Subject: Female cable connector for our audio cables

We make and hire out microphone and line cables, and we need a straight three-pin female XLR cable connector of our own. Plan for 500,000 a year. It is supplied without cable. The user fits and repairs it with a soldering iron and one small screwdriver, so it mustn't fall into loose parts when the front is taken out for wiring.

It must mate with male connectors to IEC 61076-2-103. Their shell bore is 15.9 mm and their pins are 2.4 mm: pins 1 and 2 lie 8.1 mm apart, and pin 3 lies 3.9 mm off the axis, opposite the lock. Pin 1 must make first and break last. The metal bodies must connect on mating, but linking them to pin 1 is the user's choice.

Our cables are 5 to 7 mm across the jacket, with cores of up to 1.8 mm across the bare strands. A 50 N pull on the cable must not reach the solder joints.

The pair must lock by itself and hold a 50 N pull. One thumb must free it with 10 N at most, wherever it presses, when nothing pulls on the lock. A 15 N push must do no harm. A misaligned pin may push a contact back with 50 N.

Each contact carries 10 A at up to 50 V. Keep 1 mm between contacts, and from contacts to other metal, in every position the parts can take. We test at 1,400 V.

Panels are crowded, so keep it within 90 mm long, 21 mm wide and 25 mm high overall, and under 50 g.

It is used on stage and indoors, dry, from -25 to +70 °C, and should last 1,000 matings. It needn't be watertight.

# The design

**What the numbers ask for**

Three loads of 50 N run through the connector: a pull on the lock, a pull on the cable and a push on a contact. Each needs its own path to the shell, and none may pass through solder. The hardest limit is space. Three contacts, a lock and 1 mm of insulation must fit inside a 15.9 mm bore.

Positions below run back from the mating face (x) and up from the axis toward the lock (z).

**A thin nose in a cast body**

The body has to conduct, hold small threads and fit the hand. A plastic shell would be lighter but would break the screen. A turned metal shell would need its button slot and cable cradle milled on every piece. I choose a zinc die casting, 18.6 mm across.

The nose could be cast in one with it. But the contacts' corners there reach 6.17 mm from the axis. In a 15.7 mm nose with a 0.4 mm wall they have 1.3 mm of clearance; a 0.8 mm cast wall would leave 0.9 mm. So the nose is a separate barrel, drawn from 0.4 mm stainless 304. It also gives me a spring: a strip between a slot and a slit is bowed out by 0.3 mm. That makes 16.0 mm across in a 15.9 mm bore, so the strip presses on the male shell and carries the screen.

The barrel is annealed after the second of four draws and not again, so the strip stays hard. Its front edge has a 1.4 mm radius for drawing. A lengthwise rib on one upper diagonal sets the orientation.

A cast bore needs draft. At 0.7° the shell's seat stands 0.34 mm clear of the barrel at its mouth, and the barrel would rock. Eight narrow lands with only 0.1° of draft carry it instead, with 0.03 to 0.06 mm a side.

**A lock that tightens under load**

The latch is a rocker with its tooth between pivot and button. The pivot could lie behind the button or at the nose. The pull acts about 2.25 mm above the pivot, which makes 50 × 2.25 = 112 N mm. With a rear pivot at the same height, that moment would sink the tooth and open the lock. With the pivot at the nose it lifts the tooth against the barrel. The tooth's back leans by 0.1 mm in 1 mm. This gives 5 N downward at 8.7 mm, or about 43 N mm, so the lift wins.

The tooth stands 0.85 mm above the barrel. A turn of about 7° brings its corners flush too, which is 1.9 mm of travel at the middle of the button. The stroke ends at 10.5°, where the latch lands flat on the insert's channel floor. The tooth is then below the barrel's inner wall, so the barrel can slide over it at assembly.

A coil spring of 0.4 mm stainless wire, with ten active coils 2.6 mm across, has a rate of 2.1 N/mm. Fitted 1.7 mm short of its free length, it gives 3.6 N at rest. It gives 9.2 N at the stop.

The latch is cast in zinc and parted in its middle plane, which forms the pivot, tooth and grooves without slides.

**Three contacts in one insert**

Turned sockets would work, but each must be bored, slotted and milled for its solder cup. A contact stamped from 0.5 mm phosphor bronze has its spring, catch and solder cup in one piece, and a progressive die suits 1.5 million a year.

Two leaves narrow to 2.12 mm, so a 2.4 mm pin spreads each by 0.14 mm. Each is 4.8 mm long and 2.0 mm wide, so with a rigid root the force would be 62 N/mm × 0.14 mm = 8.7 N. The channel gives as well, so I expect about 4 N, to be measured. The leaves are the least section, 2 × 0.5 × 2.0 = 2.0 mm², which is 5 A/mm² at 10 A.

Two lances snap into windows in the insert. A 50 N push puts 50 / (2 × 0.5 × 1.15) = 43 MPa on the plastic. Contact 1 stands 1.5 mm ahead of the others.

The insert is moulded in PBT-GF30 V0, which stays stiff near a soldering iron. The bores, latch channel and windows each open toward a mould half or slide.

**One screw for the whole front**

Three barrel tabs are bent into notches in the insert, so the front comes out for wiring as one unit. Slits 1.1 mm wide free the tabs in the press, and at assembly they are only bent.

A steel plate sits under the barrel's 4.1 mm top slot. It is 5.2 mm wide, so its edges catch the barrel. One M2×4 countersunk screw draws it up and clamps the barrel to the shell. The plate's front leg keeps the insert from being pulled out. A collar gives the screw 1.8 mm of thread, or 4.5 pitches; the 1 mm strip alone would give 2.5. The rear leg runs on as an earth tag, which leaves the link to pin 1 to the user.

In the other direction, the insert's flange rests on a step in the shell at x = 33. A polyethylene tube, extruded and cut, lines the wiring room.

**Holding 5 mm and 7 mm cable alike**

A gland nut with a split chuck needs a threaded tail, and its grip depends on how hard a hand can turn it. A saddle with two M2×10 screws needs only the user's screwdriver. It squeezes a soft TPE boot onto the jacket.

The boot's bore is 7.1 mm and its wall under the clamp is 1.65 mm. The cradle's ribs stand 4.15 mm below the axis and the saddle's 2.4 mm above it. Shut, that leaves 4.15 + 2.4 - 3.3 = 3.25 mm, which squeezes a 5 mm cable. Lifted by 3.8 mm, the saddle lets 7 mm through with 1.9 mm of thread still engaged. That takes 10 mm screws, whose tips stand 6.4 mm below the axis when the saddle is shut. The cradle's ring ends at 6.0 mm there, and bare tips could scratch a hand, so a boss round each screw runs down to 6.9 mm. The boot's 29.5 mm tail spreads the bending.

**Order of assembly**

1. Push the contacts into the insert from behind, then lay in the plate, spring and latch.
2. Hold the latch down, slide the barrel on and bend the tabs.
3. Push the boot's bead through the shell's neck from behind.
4. Put in the tube, then the front unit, and drive the countersunk screw.
5. Fit the saddle and its screws, then test latching, continuity and insulation.

The three screws are bought to standard sizes.

**Check against the brief**

- Size: met. It is 81 mm long, 18.8 mm wide over the saddle's ears, and about 22.5 mm high from lower grip ribs to button.
- Mass under 50 g: met by estimate, at 36 to 41 g, to be weighed. Most of it is zinc, and a plastic shell would be lighter.
- Pin 1 first: met, by 1.5 mm.
- Screen: not shown. Tolerances can use up the strip's 0.1 mm, so its bow must be set for the widest male bore.
- Mating and locking: to be tested with a male gauge. The button's front stands 0.3 mm ahead of the shell's, so the male rim may touch it first. It must be set back behind the shell's front.
- Release at 10 N: not shown, to be measured. With the tooth's corners flush the spring gives 7.4 N, which takes about 7 N at the button's middle and 9 N at its front edge. Friction and the spring's tolerance can take the last 1 N, so the slimmer spring called for below must also be softer.
- 15 N push: met; the channel floor takes it, at 15 N / 15 mm² = 1 MPa.
- 50 N on the lock: the path is closed, but the barrel's thin end wall is to be tested.
- 50 N on a contact: not shown. The 43 MPa needs both lances fully seated, but the contact can shift almost 0.3 mm there, which leaves one under half its hold. The bores must be tightened, as below. The lances' margin against bending is to be tested.
- 50 N on the cable: to be tested. I estimate about 60 N on 5 mm cable and more on thicker.
- Cores: met. The cups are 3.2 mm wide inside and 1.85 mm deep, for 1.8 mm.
- Cable: 7 mm is in doubt, with 0.05 mm to spare before tolerances. A dry 7 mm cable may need a push of nearly 40 N past the cradle's ribs. They must be lowered, and the grip on 5 mm cable worked out anew.
- 10 A, 1,000 matings and temperature range: to be tested.
- 1 mm spacing: missed. As placed, the least gap is 1.0 mm, from contact to latch spring. When the contacts use their float it falls to 0.7 or 0.8 mm. That is ample at 50 V, but the 1,400 V test has a small margin and must be tried. Before release the contacts' float in the insert and the insert's own play in the barrel, now 0.1 mm, must together come down to about 0.1 mm, as the plate and the barrel stand only 1.1 mm from the contacts, and the latch spring must be slimmer and seated a little higher above contact 3, with its force and stress worked out anew.
- Rewiring: met in part. The front stays whole, but its screw and the insulating tube come loose. Before release the tube must be made larger, to grip the shell, and a thin plastic washer on the screw's thread, between shell and plate, must keep the screw in the shell. The washer has 0.8 mm there, and must still hold the thread once the screw's tip is clear of the plate. Both the tube and the washer must be tried after heat and cold. The room is short, with 3 mm between the rear cups and the boot.

Two more points are open. Prising the button upward loads a 1.4 mm bridge in the barrel, whose strength must be worked out. The latch's profile has no draft and must be given some. The model doesn't yet have any of the changes due before release: it still has the looser insert and bores, the thicker and lower latch spring and the smaller tube, and it lacks the plastic washer. The strip, latch and cradle are unchanged too.

design.py (build123d, millimetres) builds the pieces and their assembly, and ends with product, the parts list, where each made piece names the folder of its shop programs. Its other words: bodies: what moves as one, the first standing still; joins: how the copies of a body hold; joints: a tree, each at 0 in the pose drawn; after: joints that move first; holds_by: the pair that keeps a setting, or hand, or load; flexible: thin and springy; stops: copies that meet at the end of a range; springs: their two ends; order: each copy with the way it comes from, and how far; show: about six seconds of the product at work; stands: false if it is held, hung or bolted down; set: formed after fitting; comes_out: pulls right out; yearly: how many are made in a year; spec: the ratings, loads, sizes and flows of such a product.

FILE: design.py
"""Three-pin female XLR cable connector with push latch, saddle clamp and boot.

The pieces are built about the connector's axis, x, with the mating face at x = 0 and the latch on top.
"""
from math import cos, degrees, radians, sin, sqrt, tan

from build123d import *


PLAY, DRAFT = 0.1, 0.7
SLOPE = tan(radians(DRAFT))

# Mating face: the usual sizes of IEC 61076-2-103, for pins of 2.4
BARREL_R = 7.85
EARTH_LEAD = 1.5  # contact 1 stands ahead, so that it makes first and breaks last
SOCKETS = [(0, -4.05, 0, 90), (EARTH_LEAD, 4.05, 0, -90), (EARTH_LEAD, 0, -3.9, 180)]  # contacts 1, 2, 3: x, y, z, and the turn that opens the cup outward
KEY_ANGLE, KEY_R, KEY_AXIS, KEY_X, KEY_NOSE, KEY_ROOT = -45, 0.9, 7.5, 4.6, 5, 0.3

# Barrel
BARREL_T, BARREL_X, BARREL_EDGE = 0.4, 0.5, 1.4
BARREL_BORE = BARREL_R - BARREL_T
BARREL_END = 32
WINDOWS, WINDOW_W, WINDOW_R = [(6.3, 11.5), (12.9, BARREL_END + 1)], 4.1, 0.2  # for tooth and button; the button's runs out at the rear
SLOT_X, SLOT_Z, SLOT_W = 4.6, -2, 1.9
SIDE_RIB_TOP = SLOT_Z + SLOT_W / 2 - PLAY
SLIT_Y, SLIT_W = -4.3, 0.8
SLIT_END = 25
BOW_X, BOW_L, BOW_H, BOW_R = 9.7, 4.6, 0.3, 5  # the strip's bow presses on the bore of the male shell
BOW_ANGLE, BOW_ARC = 116, (-16, 45)  # its crest, from the top, and its run to either side
TAB_ANGLES, TAB_W, TAB_L, TAB_R = (45, 135, 225), 2.2, 1.7, 0.4  # three tabs are bent into notches of the insert
TAB_X = BARREL_END - TAB_L
TAB_CUT, TAB_CUT_W = 4.15, 1.1  # a slit either side frees each tab: how far off the axis, and how wide

# Latch; the full stroke sinks the tooth below the barrel's wall, so that the barrel slides on over it
LATCH_W, STROKE = 3.6, 10.5
TOOTH = [(6.3, 7), (6.9, 7.6), (7.8, 7.6), (10.2, 8.7), (10.6, 8.6), (10.7, 7.6)]
BUTTON_TOP, BUTTON_BACK, BUTTON_CORNER, BUTTON_EDGE = [(13.2, 12), (16.6, 12.4), (20.1, 13)], (20.8, 8.4), 0.4, 0.25
GROOVES, GROOVE_PITCH, GROOVE_DEPTH = 4, 1.05, 0.45
PIVOT_Z, PIVOT_R, PIVOT_L = 5.6, 0.95, 6.6
PIVOT_X = BARREL_X + BARREL_T + PLAY + PIVOT_R  # the pivot is shut in between the barrel's end wall and a step of the insert
FOOT_X, FOOT_Z = 12.4, 4.8  # the foot lands flat on the channel's floor
HEEL = (BUTTON_BACK[0], FOOT_Z + (BUTTON_BACK[0] - FOOT_X) * tan(radians(STROKE)))
ARM_TOP = sqrt(BARREL_BORE**2 - (LATCH_W / 2) ** 2)

# Latch spring: 3.6 N at rest, 9.2 N at full stroke
SPRING_D, SPRING_WIRE, SPRING_COILS, SPRING_L, SPRING_FREE = 2.6, 0.4, 10, 8.5, 10.2
SPRING_X, SPRING_Z, SPRING_SEAT, SEAT_FLANK = 16.5, -1.1, 2.8, 10

# Insert
FACE_R, FACE_FLAT, RIM_W, RIM_H, MOUTH_R, LEAD_IN = 6.4, 4.6, 0.75, 0.2, 1.3, 0.15
INSERT_R, NOSE_END, FACE_WALL, POST_R, POST_Z, POST_END = 7.35, 1.2, 1.8, 2.4, -0.8, 38.5
FLANGE_X, FLANGE_R, INSERT_END = BARREL_END + PLAY, 7.75, 33
BORE_PLAY, BORE_DRAFT = 0.05, 0.55
CHANNEL_X, CHANNEL_W = PIVOT_X + PIVOT_R + PLAY, 4.1
CHANNEL_FLOOR = PIVOT_Z - (FOOT_X - PIVOT_X) * sin(radians(STROKE)) - (PIVOT_Z - FOOT_Z) * cos(radians(STROKE))
HOLLOWS, HOLLOW_W, HOLLOW_FLOOR = [(3, 13), (20, 31)], 2.2, -0.8  # they keep the walls even
RELIEF_ANGLE, RELIEF_R, TAB_FLOOR = 125, 6.9, 6.1  # room for the barrel's spring strip and tabs

# Socket contact: a channel, open to +z, with the pin's axis at z = 0
CONTACT_T, CONTACT_BEND, CONTACT_IN, CONTACT_FLOOR, CONTACT_X, CONTACT_END = 0.5, 1, 1.6, -1.25, 2, 37
CONTACT_MID, CONTACT_OUT, WALL_FOOT = CONTACT_IN + CONTACT_T / 2, CONTACT_IN + CONTACT_T, CONTACT_FLOOR + CONTACT_BEND
WALL_TOP, GUIDE_TOP, GUIDE_END, CUP_X, CUP_TOP = 1.75, 1.95, 30.2, 31.2, 0.6
LEAF_ROOT, KNEE_X, THROAT_X, LEAF_SET, LEAF_FLARE, LEAF_LOW, LEAF_HIGH = 7.7, 7.1, 2.9, 7.7, 18, -0.6, 1.4
THROAT_Y = CONTACT_MID - (KNEE_X - THROAT_X) * tan(radians(LEAF_SET))
LEAF = [(LEAF_ROOT, CONTACT_MID), (KNEE_X, CONTACT_MID), (THROAT_X, THROAT_Y), (CONTACT_X, THROAT_Y + (THROAT_X - CONTACT_X) * tan(radians(LEAF_FLARE)))]
LEAF_SIDE = [(LEAF_ROOT, WALL_FOOT), (KNEE_X, WALL_FOOT), (THROAT_X, LEAF_LOW), (FACE_WALL, LEAF_LOW), (FACE_WALL, LEAF_HIGH), (THROAT_X, LEAF_HIGH),
             (KNEE_X, WALL_TOP), (LEAF_ROOT, WALL_TOP)]
LANCE_ROOT, LANCE_X, LANCE_END, LANCE_OUT, LANCE_LOW, LANCE_HIGH, LANCE_CUT = 15, 15.7, 25.7, 4.5, 0.25, 1.4, 0.5
LANCE = [(LANCE_ROOT, CONTACT_MID), (LANCE_X, CONTACT_MID), (LANCE_END, CONTACT_MID + (LANCE_END - LANCE_X) * tan(radians(LANCE_OUT)))]
LANCE_SIDE = [(LANCE_ROOT, WALL_TOP), (LANCE_X, WALL_TOP), (LANCE_END, LANCE_HIGH), (LANCE_END, LANCE_LOW), (LANCE_ROOT, LANCE_LOW)]
WALL_SIDE = [(LEAF_ROOT, WALL_TOP), (LANCE_ROOT, WALL_TOP), (LANCE_ROOT, LANCE_LOW - LANCE_CUT), (LANCE_END + LANCE_CUT, LANCE_LOW - LANCE_CUT),
             (LANCE_END + LANCE_CUT, GUIDE_TOP), (GUIDE_END, GUIDE_TOP), (CUP_X, CUP_TOP), (CONTACT_END, CUP_TOP)]
CATCH_W = 6.2  # the window of contact 3

# Screws
THREAD, PITCH, CLEAR_D, RECESS_D, RECESS_W, RECESS_DEPTH = 2, 0.4, 2.4, 2.2, 0.55, 1.1
SCREW_X, SCREW_TOP, SINK_D, SCREW_HEAD_D, SCREW_HEAD_H, SCREW_L = 29.1, 9.1, 4.4, 3.8, 1.2, 4
PAN_D, PAN_H, CLAMP_SCREW_L = 4, 1.6, 10

# Threaded plate with the shell's earth tag, about the screw's axis
PLATE_T, PLATE_L, PLATE_W, PLATE_BEND, COLLAR_H = 1, 8, 5.2, 0.5, 0.8
PLATE_TOP, PLATE_FOOT = sqrt(BARREL_BORE**2 - (PLATE_W / 2) ** 2), CHANNEL_FLOOR
TAG_X, TAG_W, TAG_HOLE_X, TAG_HOLE = 5, 3.6, 7.2, 1.4

# Shell
SHELL_R, SHELL_X, SHELL_EDGE, TAPER_X, SHELL_END, TAIL_R = 9.3, 13.5, 0.3, 28, 45.2, 7.5
FLAT_Z, FLAT_END, NOTCH_END, NOTCH_W = 8.5, 22.1, 22.4, 4.2
RIBS, RIB_X, RIB_PITCH, RIB_R, RIB_H, RIB_SPAN, RIB_DRAFT = 5, 33.8, 1.35, 0.6, 0.45, 13, 8
SEAT_R, ROOM_R, ROOM_END, NECK_X, NECK_R = 7.95, 6.8, 41.5, 43.4, 5.2
LANDS, LAND_W, LAND_R, LAND_DRAFT, LAND_X = 8, 1.2, 7.88, 0.1, 13.8  # they carry the barrel along the whole seat

# Clamp: shut, it flattens the boot and leaves 3.3 for the cable inside; open, it passes a cable of 7 with 1.9 of thread still engaged
RING_R, RING_CREST, RING_END, RING_LEAN, RING_EDGE = 9.3, 48.4, 51.4, 0.3, 1.6
CLAMP_X, CLAMP_Y, CLAMP_Z, CLAMP_OPEN = 48.6, 7.1, -0.7, 3.8
CLAMP_SCREWS = [(CLAMP_X, -CLAMP_Y), (CLAMP_X, CLAMP_Y)]
EAR_W, EAR_R, EAR_H, SCALLOP_Y, SCALLOP_R, SCALLOP_DRAFT = 5.6, 2.2, 4.3, 4.7, 3.4, 3
BOSS_R, BOSS_END = 1.8, CLAMP_Z + EAR_H - CLAMP_SCREW_L - 0.5  # the cradle's bosses run on past the screws' tips
GRIP_W, GRIP_Z, GRIP_PITCH = 1.2, 4.15, 2.6
SADDLE_GRIP_Z = 2.4  # the saddle's ribs reach further in than the cradle's, which a cable must pass

# Boot and insulating tube
BOOT_X, BOOT_R, BOOT_TIP_R, BOOT_END, BOOT_EDGE = RING_END + PLAY, 7.1, 6, 81, 1
CABLE_R, FUNNEL_R, BEAD_R, BEAD_W = 3.55, 4.5, 6.1, 0.6
TUBE_R, TUBE_T, TUBE_L = 6.65, 0.5, 8

AXIS_Z = 9.55
UP = (Align.CENTER, Align.CENTER, Align.MIN)
DOWN = (Align.CENTER, Align.CENTER, Align.MAX)
FROM_X = (Align.MIN, Align.CENTER)
SOCKET_PLACES = [Location((x, y, z), (turn, 0, 0)) for x, y, z, turn in SOCKETS]


def barrel_form(inset, end):
    """The drawn cup with its polarising key: the outside, or for an inset of one wall the inside."""
    with BuildPart() as key:
        with BuildSketch():
            with BuildLine():
                tip = KEY_X - sqrt((KEY_NOSE - inset) ** 2 - (KEY_NOSE - KEY_R) ** 2)
                side = Polyline((tip, 0), (end, 0), (end, KEY_R - inset), (KEY_X, KEY_R - inset))
                TangentArc(side @ 1, side @ 0, tangent=(-1, 0))
            make_face()
        revolve(axis=Axis.X)
    with BuildPart() as form:
        with BuildSketch(Plane.YZ.offset(BARREL_X + inset)):
            Circle(BARREL_R - inset)
        extrude(amount=end - BARREL_X - inset)
        fillet(form.edges().sort_by(Axis.X)[0], BARREL_EDGE - inset)
        with Locations(Rot(KEY_ANGLE, 0, 0) * Pos(0, 0, KEY_AXIS)):
            add(key.part)
        fillet([edge for edge in form.edges(Select.NEW) if edge.center().X < end - 1], KEY_ROOT + inset)
    return form.part


def side_slot(inset):
    """The barrel's slot, or with an inset the insert's rib in it."""
    with BuildPart() as bar:
        with BuildSketch(Plane.XZ.offset(FACE_R)):
            with Locations((SLOT_X + inset, SLOT_Z)):
                SlotOverall(BARREL_END, SLOT_W - 2 * inset, align=FROM_X)
        extrude(amount=2)
    return bar.part


def bow(inset):
    """The spring strip's bow, highest beside the slot: the outside, or for an inset of one wall the inside."""
    crest = BOW_R + BOW_H - inset
    with BuildPart() as ridge:
        with BuildSketch(Plane.XZ.rotated((BOW_ARC[0], 0, 0))):
            Polygon((BOW_X - BOW_L, crest - 2 * BOW_H), (BOW_X + BOW_L, crest - 2 * BOW_H), (BOW_X, crest), align=None)
        revolve(axis=Axis.X, revolution_arc=BOW_ARC[1] - BOW_ARC[0])
    return Rot(BOW_ANGLE, 0, 0) * Pos(0, 0, BARREL_R - BOW_R) * ridge.part


def barrel_cup(bowed):
    with BuildPart() as cup:
        for inset, end, mode in ((0, BARREL_END, Mode.ADD), (BARREL_T, INSERT_END, Mode.SUBTRACT)):
            add(barrel_form(inset, end), mode=mode)
            if bowed:
                add(bow(inset), mode=mode)
        with BuildSketch(Plane.YZ):  # D-shaped opening for the insert's face
            Circle(FACE_R + PLAY)
            split(bisect_by=Plane.XZ.offset(-FACE_FLAT - PLAY))
        extrude(amount=PIVOT_X, mode=Mode.SUBTRACT)
        with BuildSketch():  # windows for tooth and button
            for start, end in WINDOWS:
                with Locations((start, 0)):
                    RectangleRounded(end - start, WINDOW_W, WINDOW_R, align=FROM_X)
        extrude(amount=SHELL_R, mode=Mode.SUBTRACT)
        add(side_slot(0), mode=Mode.SUBTRACT)
        with BuildSketch():  # slit
            with Locations((SLOT_X, SLIT_Y)):
                RectangleRounded(SLIT_END - SLOT_X, SLIT_W, SLIT_W / 2 - PLAY, align=FROM_X)
        extrude(amount=-SHELL_R, mode=Mode.SUBTRACT)
        for angle in TAB_ANGLES:
            for way in (1, -1):
                with BuildSketch(Plane.XY.rotated((angle + way * 45, 0, 0))):  # slits beside the tab, punched along y and z
                    with Locations((TAB_X - TAB_CUT_W / 2, way * TAB_CUT)):
                        SlotOverall(2 * TAB_L, TAB_CUT_W, align=FROM_X)
                extrude(amount=SHELL_R, mode=Mode.SUBTRACT)
    return cup.part


def make_barrel():
    tab_arc = degrees(TAB_W / BARREL_R)
    with BuildPart() as barrel:
        add(barrel_cup(bowed=True))
        for angle in TAB_ANGLES:
            with BuildSketch(Plane.XY.rotated((angle, 0, 0))):  # the gap that the tab leaves in the rim
                with Locations((TAB_X, 0)):
                    Rectangle(TAB_L, TAB_W + TAB_CUT_W, align=FROM_X)
            extrude(amount=SHELL_R, mode=Mode.SUBTRACT)
            with BuildSketch(Plane.XZ.rotated((angle - tab_arc / 2, 0, 0))):
                with BuildLine():
                    bend = JernArc((TAB_X, BARREL_R - BARREL_T / 2), (1, 0), TAB_R + BARREL_T / 2, -90)
                    PolarLine(bend @ 1, TAB_L - bend.length, -90)
                trace(line_width=BARREL_T)
            revolve(axis=Axis.X, revolution_arc=tab_arc)
    return barrel.part


def channel_section(half_width, floor, top, radius):
    """The outline of a U across x, with round lower corners."""
    with BuildSketch() as section:
        Polygon((-half_width, floor), (half_width, floor), (half_width, top), (-half_width, top), align=None)
        fillet(section.vertices().group_by(Axis.Y)[0], radius)
    return section.sketch


def contact_bores():
    """Room for the pin and the leaves, then for the channel, whose front end meets the step between the two."""
    half_width, top = CONTACT_OUT + BORE_PLAY, WALL_TOP + BORE_PLAY
    with BuildPart() as bore:
        with BuildSketch(Plane.YZ.offset(FACE_WALL)):
            add(channel_section(half_width, LEAF_LOW - PLAY, top, 2 * PLAY))
            Circle(MOUTH_R + BORE_PLAY)
        extrude(amount=POST_END - FACE_WALL, taper=-BORE_DRAFT)
        with BuildSketch(Plane.YZ.offset(LEAF_ROOT)):
            add(channel_section(half_width, CONTACT_FLOOR - CONTACT_T - BORE_PLAY, top, CONTACT_BEND + CONTACT_T))
        extrude(amount=POST_END - LEAF_ROOT, taper=-BORE_DRAFT)
    return [place * bore.part for place in SOCKET_PLACES]


def tab_notches():
    with BuildPart() as notches:
        with BuildSketch(Plane.YZ.offset(TAB_X + TAB_R - PLAY)):
            with Locations(*[Rot(0, 0, 90 + angle) * Pos(TAB_FLOOR, 0) for angle in TAB_ANGLES]):
                Rectangle(SHELL_R - TAB_FLOOR, TAB_W + 4 * PLAY, align=FROM_X)
        extrude(amount=INSERT_END - TAB_X, taper=-DRAFT)
    return notches.part


def make_insert():
    plate_front, plate_back, plate_room = SCREW_X - PLATE_L / 2, SCREW_X + PLATE_L / 2, PLATE_W + 2 * PLAY
    pockets = [(CHANNEL_X - WINDOW_R - PLAY, plate_front + PLATE_T / 2, CHANNEL_W, CHANNEL_FLOOR),  # the latch's channel, whose floor ends the stroke
               (plate_front - PLAY, plate_front + PLATE_T + PLAY, plate_room, PLATE_FOOT - PLAY),  # the plate's front leg holds the insert in the shell
               (plate_front + PLATE_T / 2, plate_back, plate_room, PLATE_TOP - PLATE_T - COLLAR_H - 2 * PLAY),
               (plate_back - PLATE_T - PLAY, plate_back + PLATE_T, plate_room, PLATE_FOOT - PLAY),
               *[(start, end, HOLLOW_W, HOLLOW_FLOOR) for start, end in HOLLOWS]]
    catch_l = LANCE_END - LANCE_X + PLAY
    with BuildPart() as rib:
        with BuildSketch(Plane.YZ):
            Circle(FLANGE_R)
        extrude(amount=INSERT_END)
        add(side_slot(PLAY), mode=Mode.INTERSECT)
    with BuildPart() as insert:
        with BuildSketch():  # face with its rim, body and flange
            Polygon((RIM_H, 0), (RIM_H, FACE_R - RIM_W), (0, FACE_R - RIM_W + PLAY), (0, FACE_R - PLAY), (RIM_H, FACE_R), (NOSE_END, FACE_R),
                    (FACE_WALL + PLAY, INSERT_R), (FLANGE_X, INSERT_R), (FLANGE_X, FLANGE_R), (INSERT_END, FLANGE_R), (INSERT_END, 0), align=None)
        revolve(axis=Axis.X)
        with BuildSketch(Plane.YZ.offset(INSERT_END)):  # the post between the solder cups
            with Locations((0, POST_Z)):
                Circle(POST_R)
        extrude(amount=POST_END - INSERT_END, taper=DRAFT)
        with BuildSketch(Plane.XZ.offset(sqrt(INSERT_R**2 - SIDE_RIB_TOP**2))):  # a narrow flat lets the mould reach the side rib
            with Locations((0, SIDE_RIB_TOP)):
                Rectangle(FLANGE_X, INSERT_R, align=Align.MIN)
        extrude(amount=1, mode=Mode.SUBTRACT)
        with BuildSketch(Plane.XY.rotated((RELIEF_ANGLE, 0, 0)).offset(RELIEF_R)):  # a flat under the spring strip
            with Locations((SLOT_X + SLOT_W, 0)):
                Rectangle(SLIT_END - SLOT_X - SLOT_W, INSERT_R, align=FROM_X)
        extrude(amount=1, mode=Mode.SUBTRACT)
        add(rib.part)
        with BuildSketch(Plane.XY.offset(FACE_FLAT)):  # the step on which the latch's pivot lies
            Rectangle(2 * CHANNEL_X, 2 * SHELL_R)
        extrude(amount=SHELL_R, taper=-DRAFT, mode=Mode.SUBTRACT)
        for start, end, width, floor in pockets:
            with BuildSketch(Plane.XY.offset(floor)):
                with Locations((start, 0)):
                    RectangleRounded(end - start, width, WINDOW_R, align=FROM_X)
            extrude(amount=SHELL_R, taper=-DRAFT, mode=Mode.SUBTRACT)
        with Locations((SPRING_X, 0, SPRING_Z)):  # the spring's seat
            Cone(SPRING_D / 2 + PLAY, SPRING_D / 2 + 2 * PLAY, SPRING_L, align=UP, mode=Mode.SUBTRACT)
        with BuildSketch():  # windows for the lances of contacts 1 and 2
            with Locations(*[(place * Pos(LANCE_X, 0, (LANCE_LOW + WALL_TOP) / 2 - PLAY)).position for place in SOCKET_PLACES[:2]]):
                Rectangle(catch_l, WALL_TOP - LANCE_LOW + 4 * PLAY, align=FROM_X)
        extrude(amount=SHELL_R, both=True, taper=-DRAFT, mode=Mode.SUBTRACT)
        with BuildSketch(Plane(SOCKET_PLACES[2] * Pos(LANCE_X, 0, LANCE_LOW - 3 * PLAY))):  # and of contact 3
            Rectangle(catch_l, CATCH_W, align=FROM_X)
        extrude(amount=SHELL_R, taper=-DRAFT, mode=Mode.SUBTRACT)
        add([*contact_bores(), tab_notches()], mode=Mode.SUBTRACT)
        with Locations(*[Location((RIM_H, y, z), (0, -90, 0)) for _, y, z, _ in SOCKETS]):
            CounterSinkHole(MOUTH_R, MOUTH_R + LEAD_IN, depth=FACE_WALL + EARTH_LEAD, counter_sink_angle=60)
    return insert.part


def finger(path, side):
    """A leaf or lance of the contact: its middle line from above, and its outline from the side."""
    with BuildPart() as strip:
        with BuildSketch():
            with BuildLine():
                FilletPolyline(*path, radius=CONTACT_BEND + CONTACT_T / 2)
            trace(line_width=CONTACT_T)
        extrude(amount=GUIDE_TOP, both=True)
        with BuildSketch(Plane.XZ):
            Polygon(*side, align=None)
        extrude(amount=CATCH_W, both=True, mode=Mode.INTERSECT)
    return strip.part


def make_contact():
    """Each wall of the channel runs out into a leaf in front and has a lance in the middle; the rear end is the solder cup."""
    underside = CONTACT_FLOOR - CONTACT_T
    fingers = [finger(LEAF, LEAF_SIDE), finger(LANCE, LANCE_SIDE)]
    with BuildPart() as contact:
        with BuildSketch(Plane.YZ.offset(LEAF_ROOT)):
            add(channel_section(CONTACT_OUT, underside, GUIDE_TOP, CONTACT_BEND + CONTACT_T))
            add(channel_section(CONTACT_IN, CONTACT_FLOOR, GUIDE_TOP, CONTACT_BEND), mode=Mode.SUBTRACT)
        extrude(amount=CONTACT_END - LEAF_ROOT)
        with BuildSketch(Plane.XZ):
            Polygon(*WALL_SIDE, (CONTACT_END, underside), (LEAF_ROOT, underside), align=None)
        extrude(amount=CATCH_W, both=True, mode=Mode.INTERSECT)
        add(fingers)
        mirror(fingers, about=Plane.XZ)
    return contact.part

def make_latch():
    """A rocker: the pivot at its nose, then the tooth, then the button with the spring's seat below it."""
    with BuildPart() as latch:
        with BuildSketch(Plane.XZ) as side:
            with BuildLine():
                top = ThreePointArc(*BUTTON_TOP)
                Polyline(top @ 1, BUTTON_BACK, HEEL, (FOOT_X, FOOT_Z), (PIVOT_X, FOOT_Z), (PIVOT_X, PIVOT_Z + PIVOT_R - PLAY), *TOOTH,
                         (TOOTH[-1][0], ARM_TOP), (BUTTON_TOP[0][0], ARM_TOP), top @ 0)
            make_face()
            fillet(side.vertices().sort_by(Axis.Y)[-2:], BUTTON_CORNER)
            with Locations((SPRING_X, SPRING_Z + SPRING_L / 2)):
                Trapezoid(SPRING_SEAT + 2 * SPRING_L * tan(radians(SEAT_FLANK)), SPRING_L, 90 - SEAT_FLANK, mode=Mode.SUBTRACT)
        extrude(amount=LATCH_W / 2, both=True)
        fillet(latch.edges().filter_by(Axis.Y, reverse=True).filter_by_position(Axis.Z, SHELL_R, 2 * SHELL_R), BUTTON_EDGE)
        with BuildSketch(Plane.XZ):
            with Locations(*[top @ (0.5 + (k - (GROOVES - 1) / 2) * GROOVE_PITCH / top.length) for k in range(GROOVES)]):
                RegularPolygon(GROOVE_DEPTH, 4)
        extrude(amount=LATCH_W, both=True, mode=Mode.SUBTRACT)
        with Locations((PIVOT_X, 0, PIVOT_Z)):
            Cylinder(PIVOT_R, PIVOT_L, rotation=(90, 0, 0))
    return latch.part

def make_spring():
    with BuildPart() as spring:
        Cylinder(SPRING_D / 2, SPRING_L, align=UP)
        Hole(SPRING_D / 2 - SPRING_WIRE)
    return spring.part


def make_plate():
    """A bridge with a tapped collar, whose edges clamp the barrel to the shell; its rear leg runs on as the earth tag."""
    leg, top, tag = (PLATE_L - PLATE_T) / 2, PLATE_TOP - PLATE_T / 2, PLATE_FOOT + PLATE_T / 2
    with BuildPart() as plate:
        with BuildSketch(Plane.XZ):
            with BuildLine():
                FilletPolyline((-leg, PLATE_FOOT), (-leg, top), (leg, top), (leg, tag), (TAG_HOLE_X + TAG_W, tag), radius=PLATE_BEND + PLATE_T / 2)
            trace(line_width=PLATE_T)
        extrude(amount=PLATE_W / 2, both=True)
        with BuildSketch():
            Rectangle(2 * TAG_X, PLATE_W)
            SlotCenterToCenter(2 * TAG_HOLE_X, TAG_W)
            with Locations((TAG_HOLE_X, 0)):
                Circle(TAG_HOLE / 2, mode=Mode.SUBTRACT)
        extrude(amount=BARREL_R, mode=Mode.INTERSECT)
        with Locations((0, 0, PLATE_TOP)):
            Cylinder((THREAD + PLATE_T) / 2, PLATE_T + COLLAR_H, align=DOWN)
            Hole(THREAD / 2)
    return plate.part


def ring_section(start):
    """The section of cradle and saddle: a cone that flares from the shell's tail to a round crest."""
    with BuildSketch() as section:
        Polygon((start, CABLE_R), (start, TAIL_R), (RING_CREST, RING_R), (RING_END - RING_LEAN, RING_R), (RING_END, CABLE_R), align=None)
        fillet(section.vertices().group_by(Axis.Y)[-1], RING_EDGE)
    return section.sketch


def clamp_bore(crest):
    """The bore of cradle and saddle; two ribs, flatter than the arch, come down to the crest."""
    radius = (NECK_R**2 + crest**2) / (2 * crest)
    with BuildPart() as grips:
        with BuildSketch(Plane.XY.offset(crest - radius)):
            with Locations((CLAMP_X, radius + NECK_R / 2)):
                with GridLocations(GRIP_PITCH, 0, 2, 1):
                    SlotOverall(NECK_R, GRIP_W, rotation=90)
        revolve(axis=Axis((0, 0, crest - radius), (1, 0, 0)))
    with BuildPart() as bore:
        with BuildSketch(Plane.YZ.offset(SHELL_END)):
            Circle(NECK_R)
        extrude(amount=RING_R)
        add(grips.part, mode=Mode.SUBTRACT)
    return bore.part


def shell_bore():
    """The barrel's seat with its lands and a notch for the key, the wiring room, and the neck that holds the boot."""
    with BuildPart() as land:
        with BuildSketch(Plane.XZ):
            Polygon((INSERT_END, LAND_R), (LAND_X + 2 * BARREL_T, LAND_R + (INSERT_END - LAND_X) * tan(radians(LAND_DRAFT))),
                    (LAND_X, LAND_R + BARREL_T), (INSERT_END, LAND_R + BARREL_T), align=None)
        extrude(amount=LAND_W / 2, both=True)
    with BuildPart() as bore:
        with BuildSketch():
            Polygon((SHELL_X, 0), (SHELL_X, SEAT_R + (INSERT_END - SHELL_X) * SLOPE), (INSERT_END, SEAT_R), (INSERT_END, ROOM_R + 2 * PLAY),
                    (ROOM_END, ROOM_R), (ROOM_END, BEAD_R + 2 * PLAY), (NECK_X, BEAD_R + PLAY), (NECK_X, NECK_R + PLAY / 2),
                    (SHELL_END, NECK_R), (SHELL_END, 0), align=None)
        revolve(axis=Axis.X)
        with Locations(*[Rot((k + 0.5) * 360 / LANDS, 0, 0) for k in range(LANDS)]):
            add(land.part, mode=Mode.SUBTRACT)
        with BuildSketch(Plane.YZ.offset(INSERT_END).rotated((KEY_ANGLE, 0, 0))):
            with Locations((0, KEY_AXIS)):
                Circle(KEY_R + PLAY)
        extrude(amount=SHELL_X - INSERT_END, taper=-BORE_DRAFT)
    return bore.part


def shell_casting():
    with BuildSketch() as outline:
        with BuildLine():
            taper = TangentArc((TAPER_X, SHELL_R), (SHELL_END, TAIL_R), tangent=(1, 0))
            Polyline(taper @ 1, (SHELL_END, 0), (SHELL_X, 0), (SHELL_X, SHELL_R), taper @ 0)
        make_face()
        fillet(outline.vertices().group_by(Axis.X)[0].sort_by(Axis.Y)[-1], SHELL_EDGE)
    with BuildPart() as ribs:  # grip ribs above and below
        with BuildSketch():
            with Locations(*[taper @ ((RIB_X + k * RIB_PITCH - TAPER_X) / taper.length) + Vector(0, RIB_H - RIB_R) for k in range(RIBS)]):
                Circle(RIB_R)
        revolve(axis=Axis.X)
        with BuildSketch():
            Rectangle(SHELL_END, RIB_SPAN, align=FROM_X)
        extrude(amount=SHELL_R + 1, both=True, taper=RIB_DRAFT, mode=Mode.INTERSECT)
    with BuildPart() as cradle:
        revolve(ring_section(SHELL_END), Axis.X)
        split(bisect_by=Plane.XY.offset(CLAMP_Z), keep=Keep.BOTTOM)
        with Locations(*[(x, y, BOSS_END) for x, y in CLAMP_SCREWS]):  # bosses that cover the tips of the clamp screws
            Cone(BOSS_R, BOSS_R + PLAY, CLAMP_Z - BOSS_END, align=UP)
        add(Rot(180, 0, 0) * clamp_bore(GRIP_Z), mode=Mode.SUBTRACT)
    with BuildPart() as shell:
        revolve(outline.sketch, Axis.X)
        add([ribs.part, cradle.part])
        add(shell_bore(), mode=Mode.SUBTRACT)
        with BuildSketch(Plane.XZ):  # flat round the button
            Polygon((0, FLAT_Z), (FLAT_END, FLAT_Z), (FLAT_END + 2, FLAT_Z + 2), (0, FLAT_Z + 2), align=None)
        extrude(amount=SHELL_R, both=True, mode=Mode.SUBTRACT)
        with BuildSketch():  # button slot, open to the front
            Rectangle(NOTCH_END, NOTCH_W, align=FROM_X)
        extrude(amount=SHELL_R, mode=Mode.SUBTRACT)
        with Locations((SCREW_X, 0, SCREW_TOP)):
            CounterSinkHole(CLEAR_D / 2, SINK_D / 2, depth=SCREW_L, counter_sink_angle=90)
    return shell.part


def make_shell():
    with BuildPart() as shell:
        add(shell_casting())
        with Locations(*[(x, y, CLAMP_Z) for x, y in CLAMP_SCREWS]):
            Hole(THREAD / 2)
    return shell.part


def make_saddle():
    """Its underside is z = 0."""
    with BuildPart() as saddle:
        revolve(ring_section(SHELL_END + PLAY), Axis.X, 180)
        with BuildSketch():  # ears
            with Locations((CLAMP_X, 0)):
                RectangleRounded(EAR_W, 2 * (RING_R + PLAY), EAR_R)
        extrude(amount=EAR_H, taper=2 * DRAFT)
        add(clamp_bore(SADDLE_GRIP_Z - CLAMP_Z), mode=Mode.SUBTRACT)
        with BuildSketch(Plane.XY.offset(EAR_H)):  # scallops for the screw heads
            with Locations((CLAMP_X, 0)):
                with GridLocations(0, 2 * (SCALLOP_Y + SCALLOP_R), 1, 2):
                    Circle(SCALLOP_R)
        extrude(amount=RING_R, taper=-SCALLOP_DRAFT, mode=Mode.SUBTRACT)
        with Locations(*CLAMP_SCREWS):
            Cone(CLEAR_D / 2, CLEAR_D / 2 + PLAY, EAR_H, align=UP, mode=Mode.SUBTRACT)
    return saddle.part


def boot_bore():
    """For cable to 7 mm, with a funnel for the cores."""
    with BuildPart() as bore:
        with BuildSketch():
            Polygon((ROOM_END, 0), (ROOM_END, FUNNEL_R), (NECK_X, CABLE_R + PLAY), (CLAMP_X, CABLE_R),
                    (BOOT_END, CABLE_R + 3 * PLAY), (BOOT_END, 0), align=None)
        revolve(axis=Axis.X)
    return bore.part


def make_boot():
    """A bead inside the shell, a neck under the clamp, and the tapered tail; round as moulded, before the saddle flattens its neck."""
    with BuildPart() as boot:
        with BuildSketch() as outline:
            Polygon((ROOM_END, 0), (ROOM_END, NECK_R + PLAY), (NECK_X - BEAD_W, BEAD_R), (NECK_X, BEAD_R), (NECK_X, NECK_R),
                    (BOOT_X, NECK_R), (BOOT_X, BOOT_R), (BOOT_END, BOOT_TIP_R), (BOOT_END, 0), align=None)
            fillet(outline.vertices().group_by(Axis.X)[-1].sort_by(Axis.Y)[-1], BOOT_EDGE)
        revolve(axis=Axis.X)
        add(boot_bore(), mode=Mode.SUBTRACT)
    return boot.part


def make_tube():
    with BuildPart() as tube:
        with BuildSketch(Plane.YZ):
            Circle(TUBE_R)
            Circle(TUBE_R - TUBE_T, mode=Mode.SUBTRACT)
        extrude(amount=TUBE_L)
    return tube.part


def cross_recess(top):
    with BuildPart() as recess:
        with BuildSketch(Plane.XY.offset(top)):
            Rectangle(RECESS_D, RECESS_W)
            Rectangle(RECESS_W, RECESS_D)
            RegularPolygon(RECESS_D / 3, 4)
        extrude(amount=-RECESS_DEPTH)
        with Locations((0, 0, top)):
            Cone(RECESS_W, RECESS_D / 2 + PLAY, RECESS_DEPTH, align=DOWN, mode=Mode.INTERSECT)
    return recess.part


def make_clamp_screw():
    with BuildPart() as screw:
        Cylinder(PAN_D / 2, PAN_H, align=UP)
        fillet(screw.edges().sort_by(Axis.Z)[-1], PAN_H / 2)
        Cylinder(THREAD / 2, CLAMP_SCREW_L, align=DOWN)
        chamfer(screw.edges().sort_by(Axis.Z)[0], 0.25)
        add(cross_recess(PAN_H), mode=Mode.SUBTRACT)
    return screw.part


def make_retaining_screw():
    with BuildPart() as screw:
        with BuildSketch(Plane.XZ):
            Polygon((0, 0), (0, -SCREW_L), (THREAD / 2, -SCREW_L), (THREAD / 2, -SCREW_HEAD_H),
                    (SCREW_HEAD_D / 2, (SCREW_HEAD_D - SINK_D) / 2), (SCREW_HEAD_D / 2, 0), align=None)
        revolve(axis=Axis.Z)
        add(cross_recess(0), mode=Mode.SUBTRACT)
    return screw.part


if __name__ == "__main__":
    axis = Pos(0, 0, AXIS_Z)
    contact, clamp_screw = make_contact(), make_clamp_screw()
    assembly = Compound(children=[
        axis * make_shell(),  # Shell-1
        axis * make_barrel(),  # Barrel-1
        axis * make_insert(),  # Insert-1
        *[axis * place * contact for place in SOCKET_PLACES],  # Contact
        axis * make_latch(),  # Latch-1
        axis * Pos(SPRING_X, 0, SPRING_Z) * make_spring(),  # Latch spring-1
        axis * Pos(SCREW_X, 0, 0) * make_plate(),  # Threaded plate-1
        axis * Pos(SCREW_X, 0, SCREW_TOP) * make_retaining_screw(),  # Retaining screw-1
        axis * Pos(INSERT_END + PLAY, 0, 0) * make_tube(),  # Insulating tube-1
        axis * make_boot(),  # Boot-1
        axis * Pos(0, 0, CLAMP_Z) * make_saddle(),  # Saddle-1
        *[axis * Pos(x, y, CLAMP_Z + EAR_H) * clamp_screw for x, y in CLAMP_SCREWS],  # Clamp screw
    ])

CONTACTS = ["Contact-1", "Contact-2", "Contact-3"]
SCREW_JOINTS = ["near screw", "far screw"]
SLACKENED = dict.fromkeys(SCREW_JOINTS, 360 * CLAMP_OPEN / PITCH)
OFF_THREAD = 360 * (CLAMP_SCREW_L - EAR_H + PITCH) / PITCH
product = {
    "name": "Three-pin female XLR cable connector",
    "yearly": 500000,
    "pieces": {
        "Shell": {"folder": "shell", "material": "zinc", "finish": "satin nickel"},
        "Barrel": {"folder": "barrel", "material": "stainless steel 304", "finish": "polished stainless steel", "set": True},  # hard from drawing, so that its strip springs
        "Insert": {"folder": "insert", "material": "PBT-GF30 V0", "finish": "#555557 plastic"},
        "Contact": {"folder": "contact", "material": "phosphor bronze", "finish": "nickel"},
        "Latch": {"folder": "latch", "material": "zinc", "finish": "nickel"},
        "Latch spring": {"folder": "spring", "material": "stainless steel 304", "finish": "stainless steel", "flexible": True},  # spring temper
        "Threaded plate": {"folder": "plate", "material": "steel DC01", "finish": "tin"},
        "Insulating tube": {"folder": "tube", "material": "HDPE", "finish": "black plastic"},
        "Boot": {"folder": "boot", "material": "TPE", "finish": "black rubber"},
        "Saddle": {"folder": "saddle", "material": "zinc", "finish": "nickel"},
        "Clamp screw": {"bought": "ISO7045 M2x10", "material": "steel", "finish": "nickel"},
        "Retaining screw": {"bought": "countersunk cross-recess screw ISO 7046 M2x4", "material": "steel", "finish": "nickel", "grams": 0.15,
                            "threads": [{"male": True, "d": THREAD, "pitch": PITCH, "from": [0, 0, -SCREW_HEAD_H], "to": [0, 0, -SCREW_L]}]},
    },
    "bodies": {"connector": ["Shell-1"], "latch": ["Latch-1"], "saddle": ["Saddle-1"], "near screw": ["Clamp screw-1"], "far screw": ["Clamp screw-2"]},
    "joins": [*[[name, "Insert-1", "snap"] for name in CONTACTS], ["Barrel-1", "Insert-1", "stake"], ["Boot-1", "Shell-1", "snap"]],
    "joints": [{"name": "press", "type": "hinge", "on": "connector", "moves": "latch",
                "at": [PIVOT_X, 0, AXIS_Z + PIVOT_Z], "axis": [0, 1, 0], "range": [0, STROKE]},
               *[{"name": name, "type": "screw", "on": "connector", "moves": name, "at": [x, y, AXIS_Z], "axis": [0, 0, 1],
                  "pitch": PITCH, "range": [0, OFF_THREAD], "comes_out": True} for name, (x, y) in zip(SCREW_JOINTS, CLAMP_SCREWS)],
               {"name": "clamp", "type": "slide", "on": "connector", "moves": "saddle", "at": [CLAMP_X, 0, AXIS_Z], "axis": [0, 0, 1],
                "range": [0, CLAMP_OPEN], "after": SLACKENED, "holds_by": ["Clamp screw-1", "Saddle-1"]}],
    "stops": [{"joint": "press", "at": 0, "between": ["Latch-1", "Barrel-1"]}, {"joint": "press", "at": STROKE, "between": ["Latch-1", "Insert-1"]},
              {"joint": "clamp", "at": 0, "between": ["Saddle-1", "Shell-1"]}, {"joint": "clamp", "at": CLAMP_OPEN, "between": ["Saddle-1", "Clamp screw-1"]}],
    "springs": [{"copy": "Latch spring-1", "from": ["connector", [SPRING_X, 0, AXIS_Z + SPRING_Z]],
                 "to": ["latch", [SPRING_X, 0, AXIS_Z + SPRING_Z + SPRING_L]]}],
    "order": [
        {"group": "front", "steps": [
            {"put": ["Insert-1"]},
            {"put": CONTACTS, "from": [1, 0, 0], "travel": 40},
            {"put": ["Latch spring-1", "Threaded plate-1"], "from": [0, 0, 1], "travel": 10},
            {"put": ["Latch-1"], "from": [0, 0, 1], "travel": 10},
            {"put": ["Barrel-1"], "from": [-1, 0, 0], "travel": 35}]},  # the latch is held down, and its tooth springs up behind the barrel's bridge
        {"put": ["Shell-1"]},
        {"put": ["Boot-1"], "from": [1, 0, 0], "travel": 12},
        {"put": ["Insulating tube-1"], "from": [-1, 0, 0], "travel": 32},
        {"put": ["@front"], "from": [-1, 0, 0], "travel": 28},
        {"put": ["Retaining screw-1"], "from": [0, 0, 1], "travel": 8},
        {"put": ["Saddle-1"], "from": [0, 0, 1], "travel": 12},
        {"put": ["Clamp screw-1", "Clamp screw-2"], "from": [0, 0, 1], "travel": 16},
    ],
    "show": [{"move": {"press": STROKE}, "seconds": 1}, {"move": {"press": 0}, "seconds": 1},
             {"move": {**SLACKENED, "clamp": CLAMP_OPEN}, "seconds": 2}, {"move": dict.fromkeys([*SCREW_JOINTS, "clamp"], 0), "seconds": 2}],
    "stands": False,
    "spec": {"size": [81, 19, 22.5], "grams": 36, "volts": 50,
             "loads": [{"joint": "press", "newtons": 15},
                       {"on": "Latch-1", "newtons": 50, "way": [-1, 0, 0], "at": [TOOTH[-1][0], 0, AXIS_Z + BARREL_R]},
                       {"on": "Contact-2", "newtons": 50, "way": [1, 0, 0]}]},
}
